Hand-over note after the visit to the consumer brand

They want a palm-sized camera quadcopter with guard rings round its propellers. It is for beginners who fly at home and film for their phones. It is made for them under contract, 200,000 a year, and carries their logo, so it has to look finished from every side.

What they need:
- It fits a tray recess of 140 x 120 x 50 mm, ready to fly, and weighs no more than 65 g with its battery.
- It hovers for at least 4 minutes on a charge, and still climbs when the battery is nearly empty.
- It sends live 720p video to a phone. The user sets the view before take-off, anywhere from level to straight down, and it stays there.
- It holds its place over a patterned floor without help, and notices a wall on either side.
- It can be seen in a dim room.
- The link to their existing 2.4 GHz handset holds at 15 m.

Handling:
- The battery comes out with one hand and no tools, and a knock mustn't throw it out. It charges on its own from a USB-C cable within 2.5 hours, and refuses to charge when it is too cold or too hot.
- Owners change a broken propeller without tools.
- The power key takes a 30 N push. The camera, forced past either end of its travel, takes 0.2 N m.

Safety and environment: indoors, 5 to 40 °C, dry. It will hit walls and furniture at walking pace, so the propellers are shielded at their rims. They must stop by themselves if one is blocked or the link is lost.

There is no payload beyond the camera. The handset and the phone app exist already. Processes and suppliers are open.

The designer's answer:

**What the limits mean in the air**

At the 65 g limit each of four rotors carries 16.3 g in a hover. My parts budget is 48 g. I allow 55 g, because moulded walls and caps tend to grow. The worst cases on the ground are the 30 N push, the 0.2 N m on the camera, and crashes on a ring, a foot or the tail.

**Fitting four rotors in 140 x 120 mm**

| Choice | Taken | Alternative | Why it loses |
|---|---|---|---|
| Propeller | 39 mm, on the motor shaft | 55 mm | With the same 14 mm for ring and clearance, two rings in line are 138 mm long; the limit is 120 |
| Motor | Brushed, one transistor each | Brushless | Six transistors per motor, 24 in all, on a 42 x 22 mm board |
| Battery | Under the belly | On the deck, under the main board | An 11 mm pack lifts the 43 mm back to 54; the limit is 50 |
| Camera tilt | By hand, held by friction | Small servo | More mass and wiring, for a view that is set before take-off |

The rotors stand 72 mm apart across and 51 mm fore and aft. The rings are 53 mm outside, so front and rear rings merge at a waist. The result is 125 x 105 x 43 mm, measured over the lens window.

Each motor hangs in a cup that ends in a foot. This lifts the belly 19 mm off the ground, and the battery uses that space. Apart from the cups, the lowest part is the infrared receiver's dome, which clears the ground by 5 mm.

**Lift and torque**

The motor is a 7 x 16 mm coreless type, 60,000 rpm unloaded at 3.7 V. I estimate 22 g of lift per rotor at 38,000 rpm and 1.8 A. Lift and torque both go with speed squared.

| Case | Speed | Torque needed | Motor gives |
|---|---|---|---|
| Hover at 55 g | 30,000 rpm | 0.62 mN m | 0.9 lasting |
| Hover at 65 g | 32,700 rpm | 0.74 mN m | 0.9 lasting |
| Full climb | 38,000 rpm | 1.0 mN m | 2.8 at stall x (1 - 38/60) = 1.03, briefly; 0.9 lasting |

Full throttle is therefore for short climbs only. Four rotors lift 88 g, which is 1.6 times 55 g on a full cell. I estimate 1.3 times on a nearly empty one.

The blade tips clear the bore by at least 1.8 mm. The rings shield the rims only; a finger can still reach in from above, or from below between the spokes. That hazard stays open: the brand has to say whether it wants grilles over and under each ring, which aren't in the model yet.

**Holding a motor that gets pulled**

Changing a propeller pulls on the motor, by an estimated 15 to 35 N. The can is pressed into a 6.96 mm bore at the foot of its cup. A cap over its face snaps on three barbs, and stops the can if the press fit slips. Three spokes join cup and ring. One of them is a channel, open below, for the motor's leads.

**A camera that stays where it is put**

The housing turns on two 4 mm pins, between a tray below and a cover above. An O-ring of 1 mm cord sits in the 0.75 mm gap on each side, and that squeeze is meant to hold the setting.

Each pin carries a finger that meets the tray when the camera is level, and a spur that meets the cover when it looks down. Half of 0.2 N m on a 4.2 mm finger is 24 N. Over the 2.2 mm that stands free of the pin, on a 1.5 x 3.1 mm section, this bends it at 22 MPa. The spur sees about 25 MPa. ABS takes both if the two sides share the load. One side alone would see 44 to 50 MPa, about where ABS yields, so the stops must touch together or be made thicker; the pins' roots in the 1.05 mm wall need a test.

**A battery that slides but doesn't fall out**

The pack is laid in the belly channel and pushed forward. Two skids at its heel overlap the deck by 1.45 mm each and hang it there. Its nose rests on a sill in the chin. A barb on a spring tongue hooks 0.7 mm deep behind that sill, and a thumb lifts it, with an estimated 6 N. Three gilded springs touch the pack's poles.

The cell is 400 mAh. Four motors at 1.2 A, plus 0.6 A for video, lights and control, draw 5.4 A at most: 0.4 / 5.4 h is 4.4 minutes, at 55 g and on the whole charge. At 65 g it is 0.4 / 6.3 h, or 3.8 minutes, which misses: the mass must stay near 55 g, or the cell must grow. The charger sits in the pack and gives 0.27 A, so the bulk of a charge takes 1.5 hours. It works only while the cell's thermistor reads 0 to 45 °C.

**Pieces, materials and processes**

At 200,000 a year the plastic pieces, apart from flat sheet, are injection moulded, which asks for draft, even walls and as few slides as possible.

| Piece | Material | Process and what it asks |
|---|---|---|
| Lower frame | ABS, 0.9 mm | Moulded; two slides for the side diodes' seats |
| Upper shell, power key | ABS | Moulded, straight draw |
| Nose tray, nose cover | ABS, 1 mm | Moulded; bearings split between them, so no side cores |
| Camera halves | ABS, 1.05 mm | Moulded, split at the pivot |
| Lens ring | ABS | Moulded, chromed |
| Lens window | PC | Moulded in a polished tool |
| Motor caps, propellers, battery case | PP | Moulded; PP bends without cracking at snaps and latch |
| Icon panel, nose insert | PC sheet | Die cut, self-adhesive |
| Sensor foam, cell pad | Foam | Die cut |
| Contact springs | Phosphor bronze, 0.3 mm | Stamped, gilded |
| Four boards | FR4 | Etched and populated |

Motors, cell, camera modules, switch, pole block, light strips, infrared parts, O-rings and screws are bought.

**Sensing, lights and stopping**

A camera in the tray looks down and holds position. An infrared diode in each waist sends bursts in turn, and one receiver in the chin listens for the echo. The receiver points down and sees the sides at a slant, so its reach is short. Whether it is enough is open; if not, each side needs its own receiver.

A light strip on each side runs inside both rings, whose thin walls glow. The controller reads the total current. A jammed rotor, or a lost link, makes it switch off all four motors.

**Wiring**

The path from cell to main board is laid out for 10 A; a full climb takes 7.8 A. Motor leads climb the cup, follow the spoke and are soldered at the board's edge. The video lead has a loop under the back, so it can be plugged in while the top half lies beside the frame. One radio aerial runs up under the shell and the other under the nose cover, away from the boards.

**Assembly and service**

1. Press in the motors, lay their leads and snap on the caps.
2. Fit the infrared parts, contact board, main board with its power key, and light strips.
3. Build the nose: tray, downward camera, video board, tilting camera, cover. Slide it into the upper shell until its tab clicks.
4. Plug in the video lead, lower the top half and drive 15 screws from below.
5. Press on the propellers and slide in the battery.

Owners change propellers and battery. A worn motor means opening the shell and soldering two leads. That is the price of brushed motors.

**Check against the brief**

| Target | Verdict |
|---|---|
| 140 x 120 x 50 mm | Met: 125 x 105 x 43 |
| 65 g | To be weighed; 48 g budget, 55 g allowed |
| 4 min hover | To be tested; 4.4 min worked out at 55 g, a thin margin; missed at 65 g |
| Climbs when nearly empty | To be tested; 1.3 times weight estimated |
| 720p, level to straight down | The module gives 720p and the stops set both ends; live stream and holding friction to be tested |
| Holds its place | To be tested |
| Notices side walls | To be tested; short reach is the weak spot, a second receiver the remedy |
| Visible in a dim room | To be tested |
| 15 m link | To be tested |
| One-handed battery, safe in a knock | To be tested; latch force is an estimate |
| USB-C, 2.5 h, temperature cut-out | Socket and cut-out provided; time to be tested, 1.5 h plus the slow end of the charge |
| Propeller change by hand | To be tested; up to 35 N is a firm pull |
| 30 N on the power key | Key bears 13 MPa on the plunger; the switch itself to be tested |
| 0.2 N m on the camera | Fingers and spurs hold on paper if both sides share the load; pin roots, tray and cover to be tested |
| Bumps at walking pace | To be tested |
| Rims shielded | Met, sideways only: tips turn 25 to 26 mm up, rings run from 19.8 to 27.6 |
| Stops when blocked or out of link | Provided; to be tested |
| 5 to 40 °C | To be tested |
| 200,000 a year | Processes suit it; not costed |
| Logo, finished look | The 9.4 x 13.8 mm icon panel has room for a logo; artwork isn't in the model yet, and the brand must judge the look on a sample |

design.py (build123d, millimetres) builds the pieces and their assembly, and ends with product, the parts list, where each made piece names the folder of its shop programs. Its other words: bodies: what moves as one, the first standing still; joins: how the copies of a body hold; joints: a tree, each at 0 in the pose drawn; after: joints that move first; holds_by: the pair that keeps a setting, or hand, or load; flexible: thin and springy; stops: copies that meet at the end of a range; cables: drawn only; order: each copy with the way it comes from, and how far; show: about six seconds of the product at work; comes_out: pulls right out; bends: pressed aside as the other moves; limbs: a latch, tab or flap that bends as part of its piece; yearly: how many are made in a year; spec: the ratings, loads, sizes and flows of such a product; drives: what moves each axis; tools: tool points with their payload; balances: it walks, flies, swims or balances. Part 1 of 3:

FILE: design.py
"""Palm-sized ring-guard camera quadcopter. The nose points to -y, its left side is +x, and it stands on its four motor cups."""
import functools
import math

from build123d import *


WALL, NOSE_WALL, POD_WALL, PACK_WALL, PACK_SIDE = 0.9, 1, 1.05, 0.7, 0.75  # frame and shell, nose, camera, battery and its sides; as thin as fills
GAP = 0.1  # at seams
DRAFT = 1

# Rotors and rings. Angles run anticlockwise from the outboard side of the rear left ring; the others are its mirror images.
ROTOR_X, ROTOR_Y = 36, 25.5
BORE_R, RING_R = 21.4, 26.5
BELLY_Z, SOLE_Z, SKIRT_Z, SEAM_Z, CREST_Z = 19, 19.8, 22, 25.5, 27.6  # underside of the deck and of a ring, seam in the bore, seam outside, top
FLOOR_Z, TROUGH_Z = BELLY_Z + WALL, 21
CREST_IN_R, CREST_OUT_R, SOLE_R, BACK_R = 24.5, 24.7, 22.9, 22.4  # the ring's flat crest, its flat sole, the back of its inner wall
NOTCH_R = 3  # between a front and a rear ring
NOTCH_X = ROTOR_X + math.sqrt((RING_R + NOTCH_R) ** 2 - ROTOR_Y**2)
NOTCH_ANGLE = -math.degrees(math.atan2(ROTOR_Y, NOTCH_X - ROTOR_X))
FLARE_ANGLE = 128  # from here the rim runs straight into the fuselage
BLEND_ROWS = [(FLARE_ANGLE, CREST_IN_R, RING_R), (140, 24.5, 26.8), (150, 24.5, 28), (165, 24.5, 29.3), (180, 24.5, 30), (200, 25.2, 32.5),
              (215, 26.5, 37), (226, 27, 40), (240, 26.2, 36), (255, 24.9, 31.5), (270, CREST_IN_R, 30)]  # angle, radius of the shoulder, of the rim
SWELL_X, SWELL_RISE, SWELL_BASE, SWELL_WIDTH, SWELL_RUN = 11.6, 5.8, 1.4, 12, 5  # the waist sweeps up into the fuselage
CORNERS = [(1, -1), (-1, -1), (-1, 1), (1, 1)]  # front left, front right, rear right, rear left
SIDES = (1, -1)

# Fuselage: y, top, half width and height of the crease, height at which the slanted side turns upright
BACK_ROWS = [(-53, 41.0, 9.7, 40.2, 35.5), (-43, 42.4, 9.9, 41.6, 36.5), (-33, 43.0, 10.1, 42.1, 36.5), (-22, 42.9, 10.2, 41.8, 35), (-11, 42.2, 10.2, 40.9, 33),
             (0, 41.1, 10.2, 39.8, 31.5), (13, 39.0, 10.0, 37.7, 30), (27, 35.9, 9.4, 34.8, 28), (40, 32.2, 8.5, 31.3, 25.5), (46, 29.6, 8.0, 28.9, 23.5), (51, 25.0, 7.6, 24.4, 20)]
BODY_X, NOSE_Y, TAIL_Y = 13.3, -51.3, 49
BODY_PLAN = [(11.3, NOSE_Y), (12.7, -47), (BODY_X, -41), (BODY_X, 43.4), (7.8, TAIL_Y)]
HOOD_Y, HOOD_LEAN, HOOD_Z = -11, 2.5, 26.7  # the cross seam, and the lower edge of the nose cover
TAIL_STEP_Y, TAIL_SEAM_Z, TAIL_FLOOR_Z, TAIL_WALL = 42, 23.3, 21, 1.1
PANEL_Y, PANEL_Z, PANEL_SLOPE = 6.2, 40.3, -8.8
PANEL_W, PANEL_L, PANEL_T, PANEL_R, BEZEL = 9.4, 13.8, 0.5, 0.5, 1.1
BUTTON_Y, BUTTON_Z, BUTTON_SLOPE, BUTTON_D = 27.3, 35.8, -14, 4.7
RIB_T, RIB_H, RIB_YS = 0.9, 1.85, (-9.2, -2.6, 15.2)

# Screws: 1.4 mm thread-forming, into moulded bosses
SCREW_D, SCREW_PITCH, HEAD_D, HEAD_H, LONG_SCREW, SHORT_SCREW = 1.4, 0.45, 2.3, 0.6, 5, 4
PILOT_D, CLEAR_D, SINK_D, DEEP_SINK_D, BOSS_D, LUG_D = 1.1, 1.6, 2.5, 2.85, 2.9, 3.7
LUG_R, LUG_ANGLES, NOSE_LUG_ANGLE = 24.6, (-40, 59), 147
LUG_Z, HEAD_Z, BOSS_Z, PILOT_Z = 20.85, 21.45, 23.6, 26.95  # a lug's end, its screw's head, the boss's end, the pilot hole's floor
WAIST_SCREW_X, DECK_SCREW, TAIL_SCREW_Y, TAIL_HEAD_Z = 27.7, (14.95, 37.8), 45, 22.1

# Motor cups, spokes and caps
MOTOR_D, MOTOR_L, SHAFT_D, SHAFT_L, MOTOR_NOSE_D, MOTOR_Z = 7, 16, 1, 5, 2.5, 20.4
PRESS = 0.04
FOOT_D, CUP_Z, CUP_TOP_Z, CUP_R, CUP_FOOT_R = 3.8, 2.6, 15.5, 4.55, 4.42
SLOT_W, SLOT_Z = 2.2, 11
STRUT_ANGLES, CHANNEL_ANGLE, LOOP_ANGLES = (0, 120), 240, (60, 180, 300)
STRUT_W, CHANNEL_W, GROOVE_W, SPOKE_H, SPOKE_LOW_Z = 1.3, 3.4, 1.4, 2.5, 14.2
NIB_RS, NIB_D, NIB_H = (11.5, 19), 1, 0.2  # they pinch the motor's leads in their channel
SPOKE_SLOPE = (SKIRT_Z - GAP - SPOKE_LOW_Z) / (BORE_R - CUP_R)
BARB_W, BARB_OUT, BARB_Z, BARB_H, BARB_PLAY, CRUSH = 1.8, 0.42, 12.9, 1.5, 0.25, 0.1
CAP_WALL, LOOP_W, LOOP_Z, LOOP_TOP_Z, VENT_W, VENT_Z = 0.8, 3.9, 11.7, 19.8, 2.6, 19

# Propellers: radius, leading edge, trailing edge, thickness
HUB_D, HUB_Z, HUB_H, HUB_BOSS_D, HUB_VENT_D = 6.4, 21.9, 3.5, 2.8, 0.6
HUB_PLAY, HUB_CRUSH = 0.04, 0.05  # the bore is clear of the shaft, and three flats in it grip at any size that the mould gives
HUB_BORE = MOTOR_Z + SHAFT_L - HUB_Z  # the shaft's end stops the hub clear of the cap
BLADE_ROWS = [(2.1, 1.2, -1.7, 1.05), (5, 1.8, -2.9, 1), (7.9, 2.3, -3.9, 0.98), (10.8, 2.6, -4.1, 0.92), (13.7, 2.5, -3.3, 0.88), (16.6, 2.1, -2.0, 0.85), (19.5, 1.3, -0.6, 0.82)]
BLADE_SECTION = [(0, 0.4), (0.05, 0.88), (0.3, 1), (0.7, 0.96), (0.95, 0.88), (1, 0.4)]  # share of the chord, of the thickness; PP fills no finer edge
BLADE_Z, BLADE_PITCH, BLADE_STEEPEST, BLADE_CAMBER = 3.3, 32, 0.55, 0.05  # pitch and camber
ROTOR_POSE = (43, -49, 31, -44)

# Belly: battery channel, chin and side diodes
CHANNEL_X, CHANNEL_Z, DECK_Y, DECK_X = 10.7, 20.2, 40.2, 17.6
CHIN_Z, CHIN_X, CHIN_REAR_Y, CHIN_FRONT_Y, CHIN_TIP_Y = 6.5, 13, -6.6, -19.1, -36.4
CHIN_FLARE, CHIN_TAPER, MOUTH_LEAN, CHIN_WALL, CHIN_FLOOR = 0.155, 0.075, 3, 1.1, 1
EYE_X, EYE_Y, EYE_D, EYE_Z, EYE_PITCH = -6.5, -14.9, 4, 9.4, 1.27  # infrared receiver; its dome hangs below the chin and sees both sides
CHIN_VENT_X, CHIN_VENT_W, CHIN_VENT_Z = 4.7, 5, 8.6
DIMPLE_D, DIMPLE_H, CHANNEL_DIMPLE_Y, FOOT_DIMPLE_D = 1.7, 0.2, 15.5, 1.2
DIODE_D, DIODE_L, DIODE_Z, DIODE_TIP_X, DIODE_FACE_X = 4.8, 7, 22.4, 46.9, 45
BUMP_X, BUMP_D, BUMP_H = 39.4, 3.6, 1.3
STRIP_T, STRIP_H, STRIP_END, STRIP_LEDS = 0.2, 2.5, 124, (-95, -70, -54, -26, -10, 6, 22, 38, 74, 90, 106)

# Nose: tray, cover and tilting camera
TRAY_Z, TRAY_REAR_Y, TRAY_RIM_Z, EAR_D, EAR_T = 12, -18, BOSS_Z, 3.6, 1.2
TRAY_KEEL = [(-28.4, TRAY_Z), (-34.7, 16.3), (-48.4, 22), (-50.4, 25.5), (-51.2, 31)]
CHEEK_X, CHEEK_Z, CHEEK_Y, CHEEK_ROOT_Y, CHEEK_SCREW = 8.75, 31, -42.7, -37, (10.35, -46.2)
SLOT_TOP_Y, SLOT_LOW_Y, SLOT_R, NOSE_R = -33.8, -34.7, 0.7, 9
TAB_W, TAB_SLIT, TAB_CUT, TAB_REACH, TAB_Z = 7.1, 0.6, 3.2, 4, 40.1
PIVOT_Y, PIVOT_Z, PIVOT_D, PIVOT_PLAY, PIVOT_ROOT_X = -41.5, 32.5, 4, 0.1, 7.2
FINGER_X, FINGER_T, FINGER_FRONT, FINGER_BACK, FINGER_L, TILT = 9.95, 1.5, PIVOT_Y - CHEEK_Y, 1.9, 4.2, 90  # pivot pins and their stop fingers
SPUR_T, SPUR_L, BRACE_Y = 1.2, 3.8, PIVOT_Y + FINGER_L + 0.7  # a spur square to each finger, and a rib of the cover behind their sweep
POD_HALF, POD_CORNER, POD_REAR, POD_FRONT, BARREL_R, BARREL_START, LENS_FACE, FACE_T = 8, 2.6, 7.4, 5, 7.8, 7, 10.6, 1.7
POD_SCREW_X, POD_HEAD = 5.6, 1.6
LENS_RING_R, LENS_D, LENS_SEAT, APERTURE_D = 6.2, 7.4, 0.8, 4.6
WINDOW_RIM, WINDOW_DOME, WINDOW_T, PC_INDEX = 1, 0.6, 1.25, 1.585  # the window's hollow back
SENSOR_W, SENSOR_H, SENSOR_LENS_D, SENSOR_LENS_H, FLEX_SLOT_W = 8, 2.6, 6, 2.6, 7.4  # front camera module
FLOW_X, FLOW_Y, FLOW_W, FLOW_H, FLOW_HOLE = -4.4, -25.1, 6, 3.4, 2.2  # downward camera
ORING_CORD = 1
INSERT_Y, INSERT_T, INSERT_R, INSERT_OUTLINE = -29.5, 0.2, 1, [(11.8, 30), (11.8, 34), (10.6, 38.1), (9, 40.8), (3, 41.7)]  # dark film behind the camera

# Boards
BOARD_T, BOARD_R, PROP_D, VOLTS = 0.8, 1, 1.8, 3.7
MAIN_W, MAIN_L, MAIN_Y, MAIN_Z, MAIN_SCREWS = 22, 42, 12, 24.8, [(7.8, -1.6), (-7.8, -1.6), (-4.5, 21)]
SWITCH_W, SWITCH_BODY_H, SWITCH_H, SWITCH_TRAVEL, PLUNGER_D = 4.5, 3, 5, 0.25, 2.5
KEY_D, KEY_PROUD, KEY_Z = 4.3, 0.5, MAIN_Z + BOARD_T + SWITCH_H  # a back thin enough for a fingertip would not fill, so the power mark is a cap on the switch
KEY_GRIP, KEY_PRESS, KEY_CORE_D, KEY_LEG_W, KEY_LEG_T, KEY_LEG_L, KEY_EAR_Z = 1.3, 0.03, 1.8, 2, 1, 1.5, 34.1
BARO_AT, FOAM_T, FOAM_R, FOAM_OUTLINE = (0, 1), 3, 0.4, [(1.4, 0.9), (1.4, 0), (3, 0), (3, 3)]  # an arch over the pressure sensor
VIDEO_W, VIDEO_L, VIDEO_T, VIDEO_Y, VIDEO_Z, VIDEO_SCREWS = 21, 17, 0.6, -24.9, 19.2, [(8, -21), (-8, -30.2)]
CONTACT_W, CONTACT_L, CONTACT_Y, CONTACT_Z, CONTACT_SCREWS = 22, 11, -9.3, CHANNEL_Z + WALL, [(0.5, -12.4), (8.3, -12.4)]
MAIN_TOP, VIDEO_TOP, CONTACT_TOP = MAIN_Z + BOARD_T, VIDEO_Z + VIDEO_T, CONTACT_Z + BOARD_T
POLE_XS, POLE_Y, POLE_Z, POLE_W = (-2.9, -5.4, -7.9), -7.5, 19.3, 1.6  # minus, thermistor, plus
LEAF_T, LEAF_FOOT, LEAF_R, LEAF_ARM, LEAF_SLOPE, LEAF_TAIL, LEAF_PRELOAD = 0.3, 4, 0.6, 4.6, 35, 1.2, 0.65  # the springs' bends

# Where the leads end: solder holes and sockets, as (x, y) of the product
EDGE_X, HOLE_PITCH = 9.7, 1.8
FRONT_MOTOR_Y, REAR_MOTOR_Y, DIODE_WIRE_Y, LIGHT_PLUG, VIDEO_PLUG = 9, 16, 24, (7.6, 3.6), (1.6, -5.9)
SUPPLY_HOLES, EYE_HOLES, AERIAL_HOLE = [(-4.4, -7.4), (-6.9, -7.4), (-9.4, -7.4)], [(6.3, -7.6), (7.9, -7.6), (9.5, -7.6)], (6.4, 26.5)
CONTACT_HOLES = [(x, -5.6) for x in POLE_XS]
VIDEO_INLET, FRONT_FLEX, FLOW_FLEX, VIDEO_AERIAL = (-7.5, -20.8), (1.5, -31), (7.4, -26), (-9.2, -26.6)
CELL_HOLES = [(x, 11.1) for x in POLE_XS]  # x and z
POWER_LEAD_D, POWER_HOLE_D, POWER_PAD_D = 1.3, 1.1, 1.9  # silicone wire, AWG 22

# Battery
PACK_Z, PACK_SEAM_Z, PACK_TOP_Z, TONGUE_Z, HEEL_Z, HEEL_Y = 7.8, 17.2, 18.8, 20, 20.8, 40.5
PACK_FRONT_Y, PACK_NOSE_X, PACK_NECK_Y, PACK_X, TONGUE_X = -10.5, 11.5, -5.5, 14, CHANNEL_X - 0.2
PACK_PLAN = [(PACK_NOSE_X, PACK_FRONT_Y), (PACK_NOSE_X, PACK_NECK_Y), (PACK_X, PACK_NECK_Y), (PACK_X, 43.2), (8, TAIL_Y)]
PACK_SCREWS = [(11.9, -3.3), (-11.9, -3.3), (9.4, 44.1), (-9.4, 44.1)]
PACK_HEAD_Z = 18
PACK_STEP_Y, PACK_NOSE_Z, PACK_EDGE_R, PACK_NOSE_R = -6.2, 8.6, 3, 2
LABEL_W, LABEL_L, LABEL_Y, LID_DIMPLE_YS = 15, 23, 17.5, (2, 33)
SKID_X, SKID_L, SKID_T = 12.15, 7.4, 1  # two skids hang the heel on the deck
SKID_RAMP, SKID_RISE, SKID_TIP = 4, 1.3, 0.6  # their turned-up tips lift a heel that comes in 2 low
TRACK_X, TRACK_Z = TONGUE_X - PACK_WALL - 2 * GAP, TONGUE_Z + SKID_RISE + SKID_TIP + 2 * GAP
LATCH_W, LATCH_TIP_Y, LATCH_BARB_W, LATCH_BARB_Y = 7.6, -9, 6, -7.5
LATCH_SLIT, LATCH_ROOT_Y, LATCH_LIFT, LATCH_TAPER, LATCH_TAPER_Y = 0.6, 4.6, 1, 0.7, -4
LATCH_SWING = math.degrees(math.asin(LATCH_LIFT / (LATCH_ROOT_Y - LATCH_BARB_Y)))
THUMB_L, THUMB_H, THUMB_RIB, THUMB_FIELDS = 12.4, 0.4, 1, 3
CELL_T, CELL_W, CELL_L, CELL_HEAD, CELL_Y, TAPE_T, TAPE_R, TAPE_SQUEEZE = 8, 20, 32, 3.5, 6.5, 2, 1, 0.5
CELL_Z, CRADLE_T, CRADLE_YS, BULKHEAD_Z = PACK_Z + PACK_WALL + TAPE_T - TAPE_SQUEEZE, 0.8, (9.5, 29), 15
POUCH_L = CELL_L - CELL_HEAD
CHARGER_W, CHARGER_H, CHARGER_T, CHARGER_Y, CHARGER_Z = 19, 9.4, 0.6, -5.3, 14.2
USB_X, USB_W, USB_T, LAMP_AT = 4, 9.7, 3.9, (5, -3.4)
BLOCK_W, BLOCK_T, BLOCK_H = 7.8, 3.7, 4


def polar(radius, angle, corner=(1, 1)):
    """A point round one of the rotors."""
    return corner[0] * (ROTOR_X + radius * math.cos(math.radians(angle))), corner[1] * (ROTOR_Y + radius * math.sin(math.radians(angle)))


def tan(angle):
    return math.tan(math.radians(angle))


ROTORS = [polar(0, 0, corner) for corner in CORNERS]
RING_SCREWS = [polar(LUG_R, angle, corner) for corner in CORNERS for angle in LUG_ANGLES]
NOSE_SCREWS = [polar(LUG_R, NOSE_LUG_ANGLE, (side, -1)) for side in SIDES]
DECK_SCREWS = [(side * x, y) for side in SIDES for x, y in ((WAIST_SCREW_X, 0), DECK_SCREW)]
SHELL_SCREWS = RING_SCREWS + NOSE_SCREWS + DECK_SCREWS
CHEEK_SCREWS = [(side * CHEEK_SCREW[0], CHEEK_SCREW[1]) for side in SIDES]
RADIAL = Plane(origin=(ROTOR_X, ROTOR_Y, 0), x_dir=(1, 0, 0), z_dir=(0, -1, 0))
ROTOR_AXIS = Axis((ROTOR_X, ROTOR_Y, 0), (0, 0, 1))
PANEL_PLANE = Plane(Location((0, PANEL_Y, PANEL_Z), (PANEL_SLOPE, 0, 0)))


# ---------------------------------------------------------------- shapes that several pieces use

def whole(half):
    """A symmetric outline from its +x half."""
    return [*half, *[(-x, y) for x, y in reversed(half)]]


def moved_in(points, by):
    """An anticlockwise polygon with its sides moved inward."""
    out = []
    for a, b, c in zip([points[-1], *points[:-1]], points, [*points[1:], points[0]]):
        m, n = (Vector(p[1] - q[1], q[0] - p[0]).normalized() for p, q in ((a, b), (b, c)))
        out.append(tuple(Vector(b) + (m + n) * (by / (1 + m.dot(n))))[:2])
    return out


def prism(points, z0, z1, lean=0, at=None, inset=0, plane=Plane.XY):
    """An outline, true at height `at`, drawn from z0 to z1; it narrows upward by `lean` degrees."""
    at = z0 if at is None else at
    return Solid.make_loft([plane * Wire.make_polygon([(*p, z) for p in moved_in(points, inset + (z - at) * tan(lean))]) for z in (z0, z1)], ruled=True)


def block(x0, x1, y0, y1, z0, z1, lean=0, at=None):
    x0, x1 = sorted((x0, x1))
    return prism([(x0, y0), (x1, y0), (x1, y1), (x0, y1)], z0, z1, lean, at) if lean else Solid.make_box(x1 - x0, y1 - y0, z1 - z0, Plane((x0, y0, z0)))


def across(points, x0, x1):
    """A side view (y, z) drawn along x."""
    return Solid.extrude(Face(Wire.make_polygon([(x0, *p) for p in points])), (x1 - x0, 0, 0))


def post(at, d, z0, z1, lean=0):
    """A round post or core pin, d across at z0, that narrows toward z1."""
    plane, height = Plane((*at, z0), z_dir=(0, 0, z1 - z0)), abs(z1 - z0)
    return Solid.make_cone(d / 2, d / 2 - height * tan(lean), height, plane) if lean else Solid.make_cylinder(d / 2, height, plane)


def turned(points, at=(0, 0)):
    """A profile (radius, z) revolved about an upright axis."""
    return Solid.revolve(Face(Wire.make_polygon([(at[0] + r, at[1], z) for r, z in points])), 360, Axis((*at, 0), (0, 0, 1)))


def sector(profile, start, end, axis=ROTOR_AXIS):
    return Solid.revolve(Face(profile), end - start, axis).rotate(axis, start)


def both_ends(shape):
    return shape + shape.mirror(Plane.XZ)


def both_sides(shape):
    return [shape, shape.mirror(Plane.YZ)]


def four_corners(shape):
    return both_sides(shape) + both_sides(shape.mirror(Plane.XZ))


def evenly(rows, count):
    """Rows at even steps of their first column, on smooth curves through the given ones."""
    rates = [[(v - u) / (b[0] - a[0]) for u, v in zip(a, b)] for a, b in zip(rows, rows[1:])]
    slopes = [rates[0], *([2 * p * q / (p + q) if p * q > 0 else 0 for p, q in zip(a, b)] for a, b in zip(rates, rates[1:])), rates[-1]]
    out = []
    for i in range(count):
        s = rows[0][0] + (rows[-1][0] - rows[0][0]) * i / (count - 1)
        k = min(sum(row[0] <= s for row in rows) - 1, len(rows) - 2)
        h = rows[k + 1][0] - rows[k][0]
        t = (s - rows[k][0]) / h
        out.append([(1 + 2 * t) * (1 - t) ** 2 * a + t * (1 - t) ** 2 * h * p + t * t * (3 - 2 * t) * b + t * t * (t - 1) * h * q
                    for a, b, p, q in zip(rows[k], rows[k + 1], slopes[k], slopes[k + 1])])
    return out


def screw_hole(at, start, head, end, sink=SINK_D):
    """A counterbore from `start` to the head's seat, and the clearance hole on to `end`."""
    return turned([(0, start), (sink / 2 + abs(head - start) * tan(0.6), start), (sink / 2, head), (CLEAR_D / 2, head), (CLEAR_D / 2, end), (0, end)], at)


def pilot_hole(at, mouth, floor):
    """With a lead-in for the screw's point."""
    way = math.copysign(0.25, floor - mouth)
    return turned([(0, mouth), (PILOT_D / 2 + 0.2, mouth), (PILOT_D / 2 + 0.02, mouth + way), (PILOT_D / 2 - 0.02, floor), (0, floor)], at)


def dimple(at, face, way, d=DIMPLE_D):
    """A shallow dish, sunk upward or downward from a level face."""
    return post(at, d, face, face + way * DIMPLE_H, 50)


# ---------------------------------------------------------------- upper shell

@functools.cache
def fuselage(wall=0):
    """The back and sides from nose to tail; with a wall, the room inside."""
    rows, sections = evenly(BACK_ROWS, 25), []
    for k, (y, top, crease_x, crease_z, knee_z) in enumerate(rows):
        before, after = rows[max(k - 1, 0)], rows[min(k + 1, len(rows) - 1)]
        sink = wall * (math.hypot(1, (after[1] - before[1]) / (after[0] - before[0])) - 1)
        side = [(BODY_X + 1, 5), (BODY_X + 1, knee_z - 9), (BODY_X + 0.2, knee_z + 1), (crease_x, crease_z)]
        p = [Vector(x, y, z - sink) for x, z in moved_in([*side, (0, 2 * top - crease_z - 0.1 * wall), *whole(side)[4:]], wall)]
        sections.append(Wire([Edge.make_line(*p[:2]), Edge.make_bezier(*p[1:4]), Edge.make_bezier(*p[3:6]), Edge.make_bezier(*p[5:8]), Edge.make_line(*p[7:]), Edge.make_line(p[8], p[0])]))
    return Solid.make_loft(sections) & prism(whole(BODY_PLAN), BELLY_Z + 1 - wall, 46, DRAFT, SEAM_Z, wall)


def swell(x, y, wall):
    """Height of the ring tops where they sweep up to the fuselage, or of their underside."""
    def top(x, y):
        rise = (SWELL_RISE * math.exp(-((y / SWELL_WIDTH) ** 2)) + SWELL_BASE) * max(1 - (y / DECK_Y) ** 4, 0) ** 2
        reach = math.hypot(x - SWELL_X + 2, 1.5) - 2.5
        return CREST_Z + rise * math.exp(-reach / SWELL_RUN) * (1 - ((x - SWELL_X) / (ROTOR_X - SWELL_X)) ** 4) ** 2
    step = 1e-4
    return top(x, y) - wall * math.hypot(1, (top(x + step, y) - top(x, y)) / step, (top(x, y + step) - top(x, y)) / step)


def bell_mouth(wall, shoulder=CREST_IN_R, height=None, slope=0):
    height = CREST_Z - wall if height is None else height
    handle = 0.72 * (shoulder - BORE_R - 1.1 * wall) - 0.08 * wall * (shoulder - CREST_IN_R + height + wall - CREST_Z)
    return Edge.make_bezier((BORE_R - 0.05 + wall, 20.5 - wall), (BORE_R + 0.1 + 1.05 * wall, SEAM_Z - 0.6 - 0.3 * wall), (shoulder - handle, height - handle * slope), (shoulder, height))


def ring_rim(wall, rim=RING_R, height=None):
    height = CREST_Z - wall if height is None else height
    start, rim = rim - RING_R + CREST_OUT_R, rim + 0.02 - wall
    return [Edge.make_bezier((start, height), (start + 0.57 * (rim - start), height), (rim - 0.04, height - 0.8 + 0.35 * wall), (rim, SEAM_Z - 0.5)),
            Edge.make_line((rim, SEAM_Z - 0.5), (rim, 20.5 - wall))]


def closed(*edges):
    """A ring's section from its curves, with straight lines where they don't meet, and a flat bottom."""
    first, last = edges[0] @ 0, edges[-1] @ 1
    stops = [Vector(first.X, min(first.Y, last.Y)), Vector(last.X, min(first.Y, last.Y))]
    links = [(a @ 1, b @ 0) for a, b in zip(edges, edges[1:])] + [(last, stops[1]), (stops[1], stops[0]), (stops[0], first)]
    return RADIAL * Wire([*edges, *[Edge.make_line(a, b) for a, b in links if (a - b).length > 1e-6]])


def blend_section(angle, shoulder, rim, wall):
    radii = [shoulder + (rim - RING_R + CREST_OUT_R - shoulder) * k / 9 for k in range(10)]
    points = [(r, swell(*polar(r, angle), wall)) for r in radii]
    slope = (swell(*polar(shoulder + 0.01, angle), wall) - points[0][1]) / 0.01
    top = Edge.make_spline(points, parameters=list(range(10)))
    return closed(bell_mouth(wall, shoulder, points[0][1], slope), top, *ring_rim(wall, rim, points[-1][1])).rotate(ROTOR_AXIS, angle)


def waist_wedge(z0, z1):
    return prism([(ROTOR_X, 0), (NOTCH_X, 0), (ROTOR_X, ROTOR_Y)], z0, z1)


@functools.cache
def ring_tops(wall=0):
    """The two ring tops of the left side with the waist between them; with a wall, the room inside."""
    low, notch_axis = 20.5 - wall, Axis((NOTCH_X, 0, 0), (0, 0, 1))
    guard = sector(closed(bell_mouth(wall), *ring_rim(wall)), NOTCH_ANGLE, FLARE_ANGLE)
    mouth = sector(closed(bell_mouth(wall)), -90, NOTCH_ANGLE)
    web = waist_wedge(low, CREST_Z - wall) - post((ROTOR_X, ROTOR_Y), 2 * CREST_IN_R, 0, 40) - post((NOTCH_X, 0), 2 * (NOTCH_R + RING_R - CREST_OUT_R), 0, 40)
    notch = sector(closed(*ring_rim(wall)).rotate(ROTOR_AXIS, NOTCH_ANGLE), 0, -NOTCH_ANGLE, notch_axis)
    blend = Solid.make_loft([blend_section(*row, wall) for row in evenly(BLEND_ROWS, 29)]) & block(8 - wall, 70, 0, 60, 0, 50)
    return both_ends(guard + mouth + web + notch + blend)


def hood_side(gap, front, reach=BODY_X + 2 * GAP):
    """All that lies before, or behind, the cross seam."""
    low, high = ((HOOD_Y + gap + (z - 30) * tan(HOOD_LEAN), z) for z in (10, 60))
    far = -70 if front else 70
    return across([low, high, (far, 60), (far, 10)], -reach, reach)


def hood_opening():
    """The front rings run on under the edges of the nose cover."""
    return hood_side(GAP / 2, True) - [post(at, 2 * (BACK_R + WALL), HOOD_Z - GAP, 0, -DRAFT) for at in ROTORS[:2]]


def above_seam():
    """The side of the seam that belongs to the upper shell: it drops in the bores and round the tail."""
    plugs = [turned([(0, SKIRT_Z), (BACK_R + 0.2, SKIRT_Z), (BACK_R + 0.75, SEAM_Z), (0, SEAM_Z)], at) for at in ROTORS]
    return block(-85, 85, -75, 75, SEAM_Z, 60) + plugs + block(-BODY_X - 0.3, BODY_X + 0.3, TAIL_STEP_Y, TAIL_Y + 2, TAIL_SEAM_Z, SEAM_Z)


def panel_outline(more, radius):
    with BuildSketch() as outline:
        RectangleRounded(PANEL_W + 2 * more, PANEL_L + 2 * more, radius)
    return outline.sketch


@functools.cache
def shell_outside():
    with BuildPart() as outside:
        add(fuselage() - hood_side(GAP / 2, True))
        add(both_sides(ring_tops()))
        add(hood_opening(), mode=Mode.SUBTRACT)
        loft([PANEL_PLANE.offset(-0.85) * panel_outline(BEZEL + 0.6, 1.8), PANEL_PLANE.offset(0.15) * panel_outline(BEZEL - 0.3, 1.1)])  # bezel
        loft([PANEL_PLANE.offset(-PANEL_T + 0.1) * panel_outline(GAP, 0.6), PANEL_PLANE.offset(1) * panel_outline(GAP + 0.25, 0.8)], mode=Mode.SUBTRACT)
    return outside.part


def lug_tops():
    # the top of each lug, with the rim beside it, goes with the shell's boss: a wall round that boss would not fill
    tops = []
    for angle in LUG_ANGLES:
        bar = radial_bar([(BACK_R - 0.1, BOSS_Z), (RING_R + 1, BOSS_Z), (RING_R + 1, SEAM_Z), (BACK_R - 0.1, SEAM_Z)], LUG_D + 0.1, angle)
        tops += four_corners((sector(bowl_section(0, BACK_R - 0.1), angle - 8, angle + 8) & bar) + post(polar(LUG_R, angle), LUG_D - 0.02, BOSS_Z, SEAM_Z, -0.8))
    return tops


def shell_fittings():
    """Screw bosses, and the ribs that bear on the side diodes."""
    bosses = [post(at, BOSS_D, BOSS_Z, 31, -DRAFT) for at in NOSE_SCREWS + DECK_SCREWS]
    bridges = [bar for angle in LUG_ANGLES for bar in four_corners(radial_bar([(BORE_R, SEAM_Z - 0.3), (RING_R + 1, SEAM_Z - 0.3), (RING_R + 1, 29), (BORE_R, 29)], LUG_D + 0.1, angle))]
    tail_boss = post((0, TAIL_SCREW_Y), BOSS_D, BOSS_Z + 0.5, 31, -DRAFT)
    keepers = [block(side * 41, side * (41 + WALL), -2, 2, DIODE_Z + DIODE_D / 2 + GAP, 28) for side in SIDES]
    return bosses + [tail_boss] + keepers, bridges


def shell_pilots():
    return [pilot_hole(at, BOSS_Z, PILOT_Z) for at in SHELL_SCREWS] + [pilot_hole((0, TAIL_SCREW_Y), BOSS_Z + 0.5, TAIL_HEAD_Z + LONG_SCREW + 0.5)]


def key_hole():
    return post((0, BUTTON_Y), BUTTON_D, KEY_Z, BUTTON_Z + 2)


@functools.cache
def shell_room():
    with BuildPart() as room:
        add(fuselage(WALL) - hood_side(GAP / 2, True))
        add(both_sides(ring_tops(WALL)))
        add(sum(shell_fittings(), []), mode=Mode.SUBTRACT)
        loft([PANEL_PLANE.offset(0.1 - PANEL_T - WALL) * panel_outline(0.4, 0.9), PANEL_PLANE.offset(-0.1) * panel_outline(1.6, 2.1)], mode=Mode.SUBTRACT)  # the wall follows the recess
        add(block(-BODY_X, BODY_X, TAIL_Y - TAIL_WALL, TAIL_Y, BELLY_Z - 1, 40, -DRAFT, SEAM_Z), mode=Mode.SUBTRACT)
        add(both_sides(block(WAIST_SCREW_X, NOTCH_X, -6, 6, CREST_Z - WALL - 0.2, 30)), mode=Mode.SUBTRACT)  # the flat waist is a little thicker
        for y in RIB_YS:  # ribs under the back
            top = min(evenly(BACK_ROWS, 105), key=lambda row: abs(row[0] - y))[1]
            add(block(-10.6, 10.6, y - RIB_T / 2, y + RIB_T / 2, top - RIB_H, 45), mode=Mode.SUBTRACT)
    return room.part


def make_upper_shell():
    with BuildPart() as shell:
        add(shell_outside())
        add(shell_room(), mode=Mode.SUBTRACT)
        add(above_seam(), mode=Mode.INTERSECT)
        add([fitting & block(-70, 70, -60, 60, BOSS_Z - 1, SEAM_Z + 0.3) for fitting in shell_fittings()[0] if fitting.bounding_box().min.Z < SEAM_Z])
        add(lug_tops())
        add(shell_pilots() + [key_hole()], mode=Mode.SUBTRACT)
    return shell.part


def make_power_key():
    """Pressed on the switch's plunger, whose end is its origin; the gap round it is the ring of the power mark."""
    height, reach = BUTTON_Z + KEY_PROUD - KEY_Z, SWITCH_W / 2 + 0.15
    top, socket = Plane(Location((0, 0, height), (BUTTON_SLOPE, 0, 0))), (PLUNGER_D - KEY_PRESS) / 2
    with BuildPart() as key:
        add(post((0, 0), KEY_D, -KEY_GRIP, height + 1, 0.6))
        split(bisect_by=top, keep=Keep.BOTTOM)
        fillet(key.faces().sort_by(Axis.Z)[-1].edges(), 0.4)
        yoke = [(reach, -KEY_GRIP), (reach, -KEY_GRIP - KEY_LEG_L), (reach + KEY_LEG_T, -KEY_GRIP - KEY_LEG_L), (reach + KEY_LEG_T, KEY_LEG_T - KEY_GRIP)]
        add(across(whole(yoke), -KEY_LEG_W / 2, KEY_LEG_W / 2))  # its legs straddle the switch and keep it from turning
        add(block(-reach - KEY_LEG_T, reach + KEY_LEG_T, -KEY_LEG_T / 2, KEY_LEG_T / 2, -KEY_GRIP, KEY_EAR_Z - KEY_Z, 0.5, 1))  # two ears under the shell keep it on the plunger
        add(turned([(0, -KEY_GRIP), (socket + 0.2, -KEY_GRIP), (socket, 0.3 - KEY_GRIP), (socket, 0), (KEY_CORE_D / 2, 0), (KEY_CORE_D / 2 - 0.05, height - 1.4), (0, height - 1.4)]), mode=Mode.SUBTRACT)
        with BuildSketch(top.offset(-0.2)):
            with Locations((0, -0.6)):
                SlotOverall(2, 0.5, rotation=90)
        extrude(amount=1, dir=(0, 0, 1), mode=Mode.SUBTRACT)
    return key.part


def make_icon_panel():
    with BuildPart() as panel:
        extrude(panel_outline(0, PANEL_R), amount=PANEL_T)
    return panel.part


# ---------------------------------------------------------------- lower frame

def bowl_arc(wall):
    """The slanted outside of a lower ring, or its inside."""
    def radius(z):
        u, flare = (z - SOLE_Z) / (SEAM_Z - SOLE_Z), RING_R - SOLE_R
        return SOLE_R + flare * (1.3 * u - 0.3 * u * u) - 1.03 * wall * math.hypot(1, flare * (1.3 - 0.6 * u) / (SEAM_Z - SOLE_Z))
    return [(radius(z), z) for z in (TROUGH_Z if wall else SOLE_Z, (SOLE_Z + SEAM_Z) / 2 + wall, SEAM_Z + wall)]


def bowl_section(wall, inner=0):
    low, middle, high = bowl_arc(wall)
    return RADIAL * Wire([Edge.make_three_point_arc(low, middle, high), *Wire.make_polygon([high, (inner, high[1]), (inner, low[1]), low], close=False).edges()])


def chin_x(y, z):
    return CHIN_X + CHIN_FLARE * (z - CHIN_Z) + CHIN_TAPER * (y - CHIN_REAR_Y)


def trough(inset, bottom, radius):
    """The V-sided section of chin and tray, narrowing toward the nose."""
    sections = []
    for y in (-56, 0):
        face = Face(Wire.make_polygon([(x, y, z) for x, z in whole([(chin_x(y, z) - inset, z) for z in (bottom, 27)])]))
        sections.append(face.fillet_2d(radius, face.vertices().sort_by(Axis.Z)[:2]).outer_wire())
    return Solid.make_loft(sections, ruled=True)


def chin_profile():
    mouth = [(CHIN_REAR_Y + (z - CHIN_Z) * tan(MOUTH_LEAN), z) for z in (CHIN_Z - 1, 28)]
    rise = (BELLY_Z - CHIN_Z) / (CHIN_FRONT_Y - CHIN_TIP_Y)
    return across([*mouth, (CHIN_TIP_Y, 28), (CHIN_TIP_Y, BELLY_Z), (CHIN_FRONT_Y + 1 / rise, CHIN_Z - 1)], -20, 20)


def chin_recess():
    """Ahead of its front wall the chin has no floor."""
    return trough(CHIN_WALL, CHIN_Z - 0.5, 0.3) & block(-20, 20, CHIN_FRONT_Y - 4, CHIN_FRONT_Y - 0.3, CHIN_Z - 1, CHIN_Z + 4)


def nose_gap():
    return block(-BODY_X - 0.1, BODY_X + 0.1, -60, CHIN_TIP_Y, BELLY_Z - 0.5, 27, -0.6)


@functools.cache
def tub(wall=0):
    """Lower rings, deck and tail as one solid; with a wall, the room inside."""
    low, high = BELLY_Z + wall, SEAM_Z + wall
    heading = Vector(1, 0, 0).rotate(Axis.Z, FLARE_ANGLE + 90)
    guard = sector(bowl_section(wall), NOTCH_ANGLE, FLARE_ANGLE)
    flare = Solid.extrude(Face(bowl_section(wall)).rotate(ROTOR_AXIS, FLARE_ANGLE), heading * 14)
    notch = sector(bowl_section(wall, RING_R + NOTCH_R).rotate(ROTOR_AXIS, NOTCH_ANGLE), 0, 90, Axis((NOTCH_X, 0, 0), (0, 0, 1)))
    deck = prism(whole([(DECK_X, CHIN_TIP_Y), (ROTOR_X, -ROTOR_Y), (ROTOR_X, ROTOR_Y), (DECK_X, DECK_Y - wall)]), low, high)
    tail = prism(whole([(BODY_X, DECK_Y - 3), *BODY_PLAN[-2:]]), TAIL_FLOOR_Z + wall, high, -DRAFT, TAIL_SEAM_Z, wall)
    waist = block(-DIODE_FACE_X + 1.7, DIODE_FACE_X - 1.7, -3, 3, low, high)
    return deck + both_sides(both_ends(guard + flare + (waist_wedge(TROUGH_Z if wall else SOLE_Z, high) - notch))) + tail + waist


def spoke_top(r):
    return SPOKE_LOW_Z + SPOKE_SLOPE * (r - CUP_R)


def radial_bar(points, width, angle, at=(ROTOR_X, ROTOR_Y), lean=0):
    """A profile (radius, z) on one side of a rotor; it is `width` wide at the rim of the cup, and narrows upward by `lean` degrees."""
    bar = Solid.extrude(Face(Wire.make_polygon([(r, -width, z) for r, z in points])), (0, 2 * width, 0)) & block(0, 40, -width / 2, width / 2, 0, 30, lean, CUP_TOP_Z)
    return bar.rotate(Axis.Z, angle).translate((*at, 0))


def motor_pocket(at):
    seat, bore = MOTOR_Z - MOTOR_L, (MOTOR_D - PRESS) / 2
    return turned([(0, WALL + DIMPLE_H), (0.65, WALL + DIMPLE_H), (0.95, CUP_Z + WALL), (2.65, CUP_Z + WALL), (2.75, seat), (bore, seat), (bore, seat + 1),
                   (bore + 0.2, CUP_TOP_Z - 0.3), (bore + 0.32, CUP_TOP_Z), (0, CUP_TOP_Z)], at)  # it grips at the bottom, and has draft above


def wire_groove():
    """Up the cup, along the underside of the wide spoke, and through the deck."""
    ceiling = [(r, spoke_top(r) - 1.1) for r in (BACK_R + 0.1, 2.7)]
    nibs = [post(polar(r, CHANNEL_ANGLE + side * math.degrees((GROOVE_W / 2 + NIB_D / 2 - NIB_H) / r)), NIB_D, 1, SEAM_Z) for r in NIB_RS for side in SIDES]
    return radial_bar([(2.6, 2), (BACK_R + 1.9, 2), (BACK_R + 1.9, ceiling[0][1]), *ceiling], GROOVE_W, CHANNEL_ANGLE, lean=0.6) - nibs


def cup_slots():
    return [radial_bar([(2.6, 2), (CUP_R + 0.6, 2), (CUP_R + 0.6, SLOT_Z), (2.6, SLOT_Z)], SLOT_W - 0.1, angle, lean=0.6) for angle in STRUT_ANGLES]


def motor_mount():
    """The inner wall of the rear left ring, its three spokes, and the slotted cup that is also a foot."""
    rotor, end = (ROTOR_X, ROTOR_Y), SOLE_R - 0.2
    spoke = [(3.8, spoke_top(3.8) - SPOKE_H), (BORE_R, spoke_top(BORE_R) - SPOKE_H), (end, SOLE_Z - 0.3), (end, SOLE_Z + 0.3), (BORE_R + 0.3, SKIRT_Z - 0.3), (BORE_R, spoke_top(BORE_R) - 0.05), (3.8, spoke_top(3.8))]
    channel = [spoke[0], (BORE_R - 0.8, BELLY_Z - 0.3), (BACK_R + 2.2, BELLY_Z - 0.3), (BACK_R + 2.2, BELLY_Z + 0.3), *spoke[3:]]
    with BuildPart() as mount:
        add(turned([(0, 0), (0.9, 0), (FOOT_D / 2 - 0.25, 0.6), (FOOT_D / 2, CUP_Z), (CUP_FOOT_R - 0.6, CUP_Z), (CUP_FOOT_R, CUP_Z + 0.7), (CUP_R, SPOKE_LOW_Z - 0.3), (CUP_R - 0.02, CUP_TOP_Z), (0, CUP_TOP_Z)], rotor))
        add([radial_bar(spoke, STRUT_W, angle, lean=-0.6) for angle in STRUT_ANGLES])
        add(radial_bar(channel, CHANNEL_W, CHANNEL_ANGLE, lean=-0.6))
        add([radial_bar([(4, BARB_Z), (CUP_R + BARB_OUT, BARB_Z), (CUP_R + BARB_OUT, BARB_Z + BARB_H), (4.2, CUP_TOP_Z - 0.1), (4, CUP_TOP_Z - 0.1)], BARB_W, angle) for angle in LOOP_ANGLES])
        add(turned([(BORE_R + 0.15, SOLE_Z + 0.05), (SOLE_R - 0.05, SOLE_Z + 0.05), (SOLE_R - 0.05, TROUGH_Z), (BACK_R, TROUGH_Z), (BACK_R, SKIRT_Z - GAP), (BORE_R, SKIRT_Z - GAP)], rotor))
        add([motor_pocket(rotor), dimple(rotor, 0, 1, FOOT_DIMPLE_D)], mode=Mode.SUBTRACT)
        add(cup_slots(), mode=Mode.SUBTRACT)
        seat, tip = MOTOR_Z - MOTOR_L, MOTOR_D / 2 - CRUSH  # three crush ribs hold the can upright where the bore has draft
        add([radial_bar([(tip, seat), (4, seat), (4, CUP_TOP_Z - 0.5), (tip + 0.35, CUP_TOP_Z - 0.5), (tip + 9 * tan(0.55), seat + 9)], 0.5, angle, lean=0.6) for angle in LOOP_ANGLES])
    return mount.part


def skid_windows():
    """The floor of each is the ledge for one of the battery's skids, with a lead-in at its rear edge."""
    front, rear = HEEL_Y - SKID_L - 0.5, HEEL_Y + 0.5
    window = [(front, FLOOR_Z), (DECK_Y - 1.2, FLOOR_Z), (DECK_Y, FLOOR_Z - 0.5), (rear, FLOOR_Z - 0.5), (rear, TAIL_SEAM_Z + 0.1), (front, TAIL_SEAM_Z + 0.1)]
    return both_sides(across(window, TRACK_X, SKID_X + 2 * GAP))


def skid_tracks():
    track = [(TRACK_X, HEEL_Y), (SKID_X + 2 * GAP, HEEL_Y), (BODY_X + 0.2, HEEL_Y + 0.8), (BODY_X + 0.2, TAIL_Y), (TRACK_X, TAIL_Y)]
    return both_sides(prism(track, BELLY_Z, TRACK_Z))


def diode_pin(side):
    return Solid.make_cylinder(DIODE_D / 2 + 0.03, 50, Plane((side * (DIODE_FACE_X - 2), 0, DIODE_Z), z_dir=(side, 0, 0)))


def diode_slots():
    # the seats are open to the seam: a bridge over them would not fill
    return both_sides(block(DIODE_FACE_X - 3, NOTCH_X, -1.3, 1.3, DIODE_Z, SEAM_Z + 1, -0.6))


def above_tail():
    return block(-BODY_X - 0.3, BODY_X + 0.3, TAIL_STEP_Y, TAIL_Y + 2, TAIL_SEAM_Z, 27)


def boss_pockets():
    """The upper shell's bosses and the tray's ears drop into these."""
    pockets = [bar for angle in LUG_ANGLES for bar in four_corners(radial_bar([(BACK_R, BOSS_Z), (RING_R + 1, BOSS_Z), (RING_R + 1, 27), (BACK_R, 27)], LUG_D + 0.2, angle))]
    return pockets + [post(at, EAR_D + GAP, BOSS_Z - EAR_T, 27, -DRAFT) + block(at[0], at[0] / 2, at[1] - 1, at[1] + 1.8, BOSS_Z - EAR_T, 27) for at in NOSE_SCREWS]


@functools.cache
def frame_room():
    with BuildPart() as room:
        add(tub(WALL))
        add(block(-CHANNEL_X - WALL, CHANNEL_X + WALL, CHIN_REAR_Y - 1, DECK_Y + 0.6, BELLY_Z, CHANNEL_Z + WALL), mode=Mode.SUBTRACT)
        add(block(-BODY_X, BODY_X, DECK_Y - WALL, TAIL_Y, BELLY_Z, TAIL_FLOOR_Z + TAIL_WALL), mode=Mode.SUBTRACT)
        add(both_sides(block(TRACK_X - WALL, BODY_X, DECK_Y, TAIL_Y, BELLY_Z, TAIL_SEAM_Z)), mode=Mode.SUBTRACT)
        add(dimple((0, CHANNEL_DIMPLE_Y), CHANNEL_Z + WALL, 1, DIMPLE_D + 1), mode=Mode.SUBTRACT)
        add(trough(CHIN_WALL, CHIN_Z + CHIN_FLOOR, 0.6) & chin_profile())
        add([chin_recess(), nose_gap(), above_tail(), *skid_windows()])
    return room.part


def frame_holes():
    holes = [screw_hole(at, BELLY_Z - 1, HEAD_Z, BOSS_Z) for at in SHELL_SCREWS] + [screw_hole((0, TAIL_SCREW_Y), BELLY_Z, TAIL_HEAD_Z, BOSS_Z + 0.5)]
    relief = block(POLE_XS[-1] - 1.1, POLE_XS[0] + 1.1, CHIN_REAR_Y, CONTACT_HOLES[0][1] + 1.1, CHANNEL_Z - 0.5, CONTACT_Z + 0.5)  # for the soldered ends of the supply leads
    return holes + [relief, dimple((0, CHANNEL_DIMPLE_Y), CHANNEL_Z, 1)] + skid_tracks() + four_corners(wire_groove()) + [post((EYE_X, EYE_Y), EYE_D + 0.06, CHIN_Z - 1, EYE_Z)]

def make_lower_frame():
    diode_face = Solid.extrude(Face(Wire.make_polygon([(x, -7, z) for x, z in ((ROTOR_X - 1, BELLY_Z), (DIODE_FACE_X, BELLY_Z), (DIODE_FACE_X + 1.4, SEAM_Z - 0.6), (ROTOR_X - 1, SEAM_Z - 0.6))])), (0, 14, 0))
    stud = post((BUMP_X, 0), BUMP_D, BELLY_Z + 0.3, BELLY_Z - BUMP_H, 3)
    bump = stud.fillet(1.2, stud.edges().group_by(Axis.Z)[0])
    with BuildPart() as frame:
        add(tub())
        add(trough(0, CHIN_Z, 1.5) & chin_profile() & block(-20, 20, -40, 0, 0, FLOOR_Z))
        add(both_sides(diode_face) + both_sides(bump))
        add([post(at, LUG_D - 0.1, LUG_Z, BOSS_Z, -0.8) for at in RING_SCREWS])
        add([turned([(0, LUG_Z), (LUG_D / 2, LUG_Z), (EAR_D / 2 + 1, BOSS_Z - EAR_T), (EAR_D / 2 + 1.05, SEAM_Z - 0.1), (0, SEAM_Z - 0.1)], at) for at in NOSE_SCREWS])
        add(frame_room(), mode=Mode.SUBTRACT)
        add(block(-CHANNEL_X, CHANNEL_X, CHIN_REAR_Y, DECK_Y + 1, BELLY_Z - 1, CHANNEL_Z), mode=Mode.SUBTRACT)  # battery channel
        add([turned([(0, BELLY_Z), (BORE_R + 0.5, BELLY_Z), (BORE_R + 0.15, SOLE_Z + 0.05), (BORE_R + 0.15, SEAM_Z), (0, SEAM_Z)], at) for at in ROTORS], mode=Mode.SUBTRACT)
        add(four_corners(motor_mount()))
        # screw towers, and the seats of the side diodes
        add([post(at, LUG_D - 0.2, BOSS_Z, LUG_Z, 0) for at in RING_SCREWS] + [post(at, LUG_D + 0.6, BOSS_Z - EAR_T, BELLY_Z, -DRAFT) & tub(WALL / 2) for at in NOSE_SCREWS])
        add([turned([(0, FLOOR_Z - 0.2), (2.2, FLOOR_Z - 0.2), (2.17, SKIRT_Z - GAP), (1.73, SKIRT_Z - GAP), (1.7, BOSS_Z), (0, BOSS_Z)], at) for at in DECK_SCREWS] + [post((0, TAIL_SCREW_Y), LUG_D + 0.7, TAIL_FLOOR_Z + 0.5, BOSS_Z + 0.5, DRAFT)])
        seat = block(DIODE_FACE_X - 1.8, NOTCH_X, -3.35, 3.35, FLOOR_Z - 0.2, SEAM_Z - GAP, 0.6, DIODE_Z) & (tub(WALL / 2) + diode_face)
        add(both_sides(seat))
        add(both_sides(block(DIODE_TIP_X - DIODE_L - 1.4, DIODE_TIP_X - DIODE_L, -0.65, 0.65, FLOOR_Z - 0.2, DIODE_Z)))
        # in the chin: front wall with its vent, the battery's stop and the sill that carries its nose and holds its latch, socket of the infrared receiver, pillars of the contact board
        add((block(-14, 14, CHIN_FRONT_Y - 0.1, CHIN_FRONT_Y + 0.1 + WALL, CHIN_Z + 0.2, TRAY_Z - 0.05, DRAFT) & trough(0.4, CHIN_Z + 0.2, 1))
            - block(CHIN_VENT_X - CHIN_VENT_W / 2, CHIN_VENT_X + CHIN_VENT_W / 2, -22, -16, CHIN_VENT_Z, TRAY_Z, -3))
        add(block(-8, 8, PACK_FRONT_Y - 1.2, PACK_FRONT_Y, CHIN_Z + 0.5, PACK_NOSE_Z + 1.4))
        sill_y, sill_z = LATCH_BARB_Y + GAP, PACK_NOSE_Z - GAP
        add(across([(sill_y, CHIN_Z + 0.5), (0, CHIN_Z + 0.5), (sill_y + WALL + 0.1, sill_z - 0.5), (sill_y + 0.5, sill_z), (sill_y, sill_z)], -9, 9) & chin_profile())
        add(post((EYE_X, EYE_Y), EYE_D + 2 * WALL, CHIN_Z + 0.5, EYE_Z, DRAFT) + block(EYE_X - 1.5, EYE_X + 1.5, CHIN_FRONT_Y + 0.6, PACK_FRONT_Y - 0.4, CHIN_Z + 0.5, EYE_Z))
        add([post(at, BOSS_D, CONTACT_Z, CHIN_Z + 0.5, -0.6) for at in CONTACT_SCREWS])
        # posts of the main board, one of them under the power switch
        add([post(at, BOSS_D, MAIN_Z, CHANNEL_Z + 0.5, -DRAFT) for at in MAIN_SCREWS] + [post((0, BUTTON_Y), PROP_D, MAIN_Z, CHANNEL_Z + 0.5, -DRAFT)])
        # ribs of the tail and the deck
        add([block(x - RIB_T / 2, x + RIB_T / 2, DECK_Y - 0.5, TAIL_Y - 0.6, TAIL_FLOOR_Z + 0.5, TAIL_SEAM_Z - 0.5) for x in (-5, 5)])
        add(block(-12.4, 12.4, TAIL_STEP_Y + 0.6, TAIL_STEP_Y + 0.6 + RIB_T, TAIL_FLOOR_Z + 0.5, TAIL_SEAM_Z - 0.5))
        add([block(side * (CHANNEL_X + 0.5), side * reach, y - RIB_T / 2, y + RIB_T / 2, FLOOR_Z - 0.2, CHANNEL_Z + 0.7) for side in SIDES for y, reach in ((7, 20), (14, 16.8))])
        add(boss_pockets() + diode_slots(), mode=Mode.SUBTRACT)
        add(frame_holes() + [diode_pin(side) for side in SIDES], mode=Mode.SUBTRACT)
        add([pilot_hole(at, z, z - 3.8) for z, screws in ((MAIN_Z, MAIN_SCREWS), (CONTACT_Z, CONTACT_SCREWS)) for at in screws], mode=Mode.SUBTRACT)
    return frame.part


def cap_bore():
    inner, top = MOTOR_D / 2 + 0.05, MOTOR_Z + CAP_WALL
    return turned([(0, CUP_TOP_Z), (inner + 0.3, CUP_TOP_Z), (inner + 0.05, CUP_TOP_Z + 0.4), (inner, MOTOR_Z), (MOTOR_NOSE_D / 2 + 0.3, MOTOR_Z), (MOTOR_NOSE_D / 2 + 0.3, top), (0, top)])


def cap_vents():
    return [radial_bar([(2.8, VENT_Z), (6, VENT_Z), (6, MOTOR_Z + 1), (2.8, MOTOR_Z + 1)], VENT_W, angle + 60, (0, 0)) for angle in LOOP_ANGLES]


def make_motor_cap():
    """Three loops snap over the barbs of a cup and keep the motor down."""
    outer, top = MOTOR_D / 2 + 0.05 + CAP_WALL, MOTOR_Z + CAP_WALL
    with BuildPart() as cap:
        add(turned([(0, CUP_TOP_Z + GAP), (outer + 0.04, CUP_TOP_Z + GAP), (outer - 0.03, top - 0.6), (outer - 0.6, top), (0, top)]))
        band = turned([(CUP_R + GAP, LOOP_Z), (CUP_R + GAP + CAP_WALL + 0.05, LOOP_Z), (CUP_R + CAP_WALL + 0.05, LOOP_TOP_Z - 1), (outer - 0.2, LOOP_TOP_Z), (outer - 0.2, CUP_TOP_Z + GAP), (CUP_R + GAP, CUP_TOP_Z + GAP)])
        for angle in LOOP_ANGLES:
            loop = band & block(2, 7, -LOOP_W / 2, LOOP_W / 2, LOOP_Z, top, 0.6, BARB_Z)
            add((loop - block(2, 7, -BARB_W / 2 - GAP, BARB_W / 2 + GAP, BARB_Z - BARB_PLAY, top, -0.6)).rotate(Axis.Z, angle))
        add(cap_bore(), mode=Mode.SUBTRACT)
        add(cap_vents(), mode=Mode.SUBTRACT)
        tip = MOTOR_D / 2 - CRUSH  # three crush ribs keep the cap from rattling on the can
        add([radial_bar([(tip + 0.35, VENT_Z - 2.9), (4, VENT_Z - 2.9), (4, VENT_Z), (tip, VENT_Z), (tip, VENT_Z - 2)], 0.7, angle + 60, (0, 0)) for angle in LOOP_ANGLES])
    return cap.part


# ---------------------------------------------------------------- propellers

def mean_line(row):
    """Points of a blade's section, from the leading to the trailing edge."""
    r, lead, trail, _ = row
    slope = min(BLADE_PITCH / (2 * math.pi * r), BLADE_STEEPEST)
    return [Vector(r, y := lead + (trail - lead) * u, BLADE_Z + slope * y + 4 * BLADE_CAMBER * (lead - trail) * u * (1 - u)) for u, _ in BLADE_SECTION]


def blade():
    sections = []
    for row in BLADE_ROWS:
        back, face = ([p + Vector(0, 0, way * row[3] * share / 2) for p, (_, share) in zip(mean_line(row), BLADE_SECTION)] for way in SIDES)
        steps = list(range(len(BLADE_SECTION)))
        sections.append(Wire([Edge.make_spline(back, parameters=steps), Edge.make_line(back[-1], face[-1]), Edge.make_spline(face[::-1], parameters=steps), Edge.make_line(face[0], back[0])]))
    return Solid.make_loft(sections)


def hub_hollow():
    inner = HUB_D / 2 - 0.75
    return turned([(0, 0), (inner, 0), (inner - 0.06, HUB_H + 0.3), (inner - 0.5, HUB_H + 1.3), (0, HUB_H + 1.3)])


def hub_vent():
    return post((0, 0), HUB_VENT_D, HUB_BORE, HUB_H + HUB_D, -DRAFT)


def make_propeller_ccw():
    with BuildPart() as propeller:
        with BuildSketch(Plane.XZ):
            with BuildLine():
                Polyline((0, HUB_H + HUB_D / 2), (0, 0), (HUB_D / 2, 0), (HUB_D / 2, HUB_H))
                CenterArc((0, HUB_H), HUB_D / 2, 0, 90)
            make_face()
        revolve(axis=Axis.Z)
        add([blade(), blade().rotate(Axis.Z, 180)])
        add(hub_hollow(), mode=Mode.SUBTRACT)
        add(post((0, 0), HUB_BOSS_D, 0, HUB_H + 1.5, -DRAFT))
        add(block(-HUB_D / 2 + 0.4, HUB_D / 2 - 0.4, -0.4, 0.4, 1.5, HUB_H + 1.4))  # two ribs tie the boss to the dome
        grip = SHAFT_D / 2 - HUB_CRUSH
        flats = prism([tuple(Vector(2 * grip, 0).rotate(Axis.Z, 120 * k))[:2] for k in range(3)], 0, HUB_BORE, 0.5, HUB_BORE / 2)
        add(post((0, 0), SHAFT_D + HUB_PLAY, 0, HUB_BORE) & flats, mode=Mode.SUBTRACT)
        add(turned([(0, 0), (SHAFT_D / 2 + 0.2, 0), (grip, 0.4), (0, 0.4)]), mode=Mode.SUBTRACT)  # lead-in
        add(hub_vent(), mode=Mode.SUBTRACT)
    return propeller.part


def make_propeller_cw():
    with BuildPart() as propeller:
        add(make_propeller_ccw())
        mirror(about=Plane.XZ, mode=Mode.REPLACE)
    return propeller.part


# ---------------------------------------------------------------- nose and camera

def keel(wall=0):
    """The tray in side view; its rear end is open."""
    outline = [(TRAY_REAR_Y - 0.2 + 2 * wall, CHEEK_Z + wall), (TRAY_KEEL[-1][0], CHEEK_Z + wall), *TRAY_KEEL[-2::-1], (TRAY_REAR_Y + 2 * wall, TRAY_Z)]
    return across(moved_in(outline, wall), -20, 20)


def cheek_step(gap=0):
    """The step in the seam between tray and cover, in side view."""
    return [(CHEEK_Y + gap - (z - CHEEK_Z + 2) * tan(0.6), z + gap) for z in (CHEEK_Z, TRAY_RIM_Z)]


def rounded_end(slot):
    return slot.fillet(SLOT_R, slot.faces().sort_by(Axis.Y)[-1].edges().sort_by(Axis.X)[::3])


def camera_slot_below():
    return rounded_end(block(-CHEEK_X, CHEEK_X, -60, SLOT_LOW_Y - 0.15, 5, CHEEK_Z, 0.6, CHEEK_Z))


def camera_slot_above():
    return rounded_end(block(-CHEEK_X, CHEEK_X, -60, SLOT_TOP_Y - 0.1, CHEEK_Z + GAP, 50, -0.6))


def tray_room():
    with BuildPart() as room:
        add(trough(CHIN_WALL + GAP + NOSE_WALL, TRAY_Z + NOSE_WALL, 0.3) & keel(NOSE_WALL) & block(-20, 20, SLOT_LOW_Y - 0.15, 0, 5, CHEEK_Z, -0.6, CHEEK_Z))
        add(across([(-70, 40), (-70, CHEEK_Z), *cheek_step(), (CHIN_TIP_Y + 2, TRAY_RIM_Z), (CHIN_TIP_Y + 3, BELLY_Z), (TRAY_KEEL[0][0] + 2, TRAY_Z + 3), (0, TRAY_Z + 3), (0, 40)], -30, 30))  # inside the chin the sides are low
        fin = block(CHEEK_X - 1, CHEEK_X + NOSE_WALL, CHEEK_Y - 1, CHEEK_ROOT_Y - 0.3, TRAY_RIM_Z - 3, CHEEK_Z, 0.6, CHEEK_Z)
        add(both_sides(fin) + [camera_slot_below()], mode=Mode.SUBTRACT)
        add(both_sides(Solid.make_cylinder(PIVOT_D / 2 + PIVOT_PLAY, 3.5, Plane((CHEEK_X - 0.3, PIVOT_Y, PIVOT_Z), z_dir=(1, 0, 0)))))  # saddles of the pivot pins
    return room.part
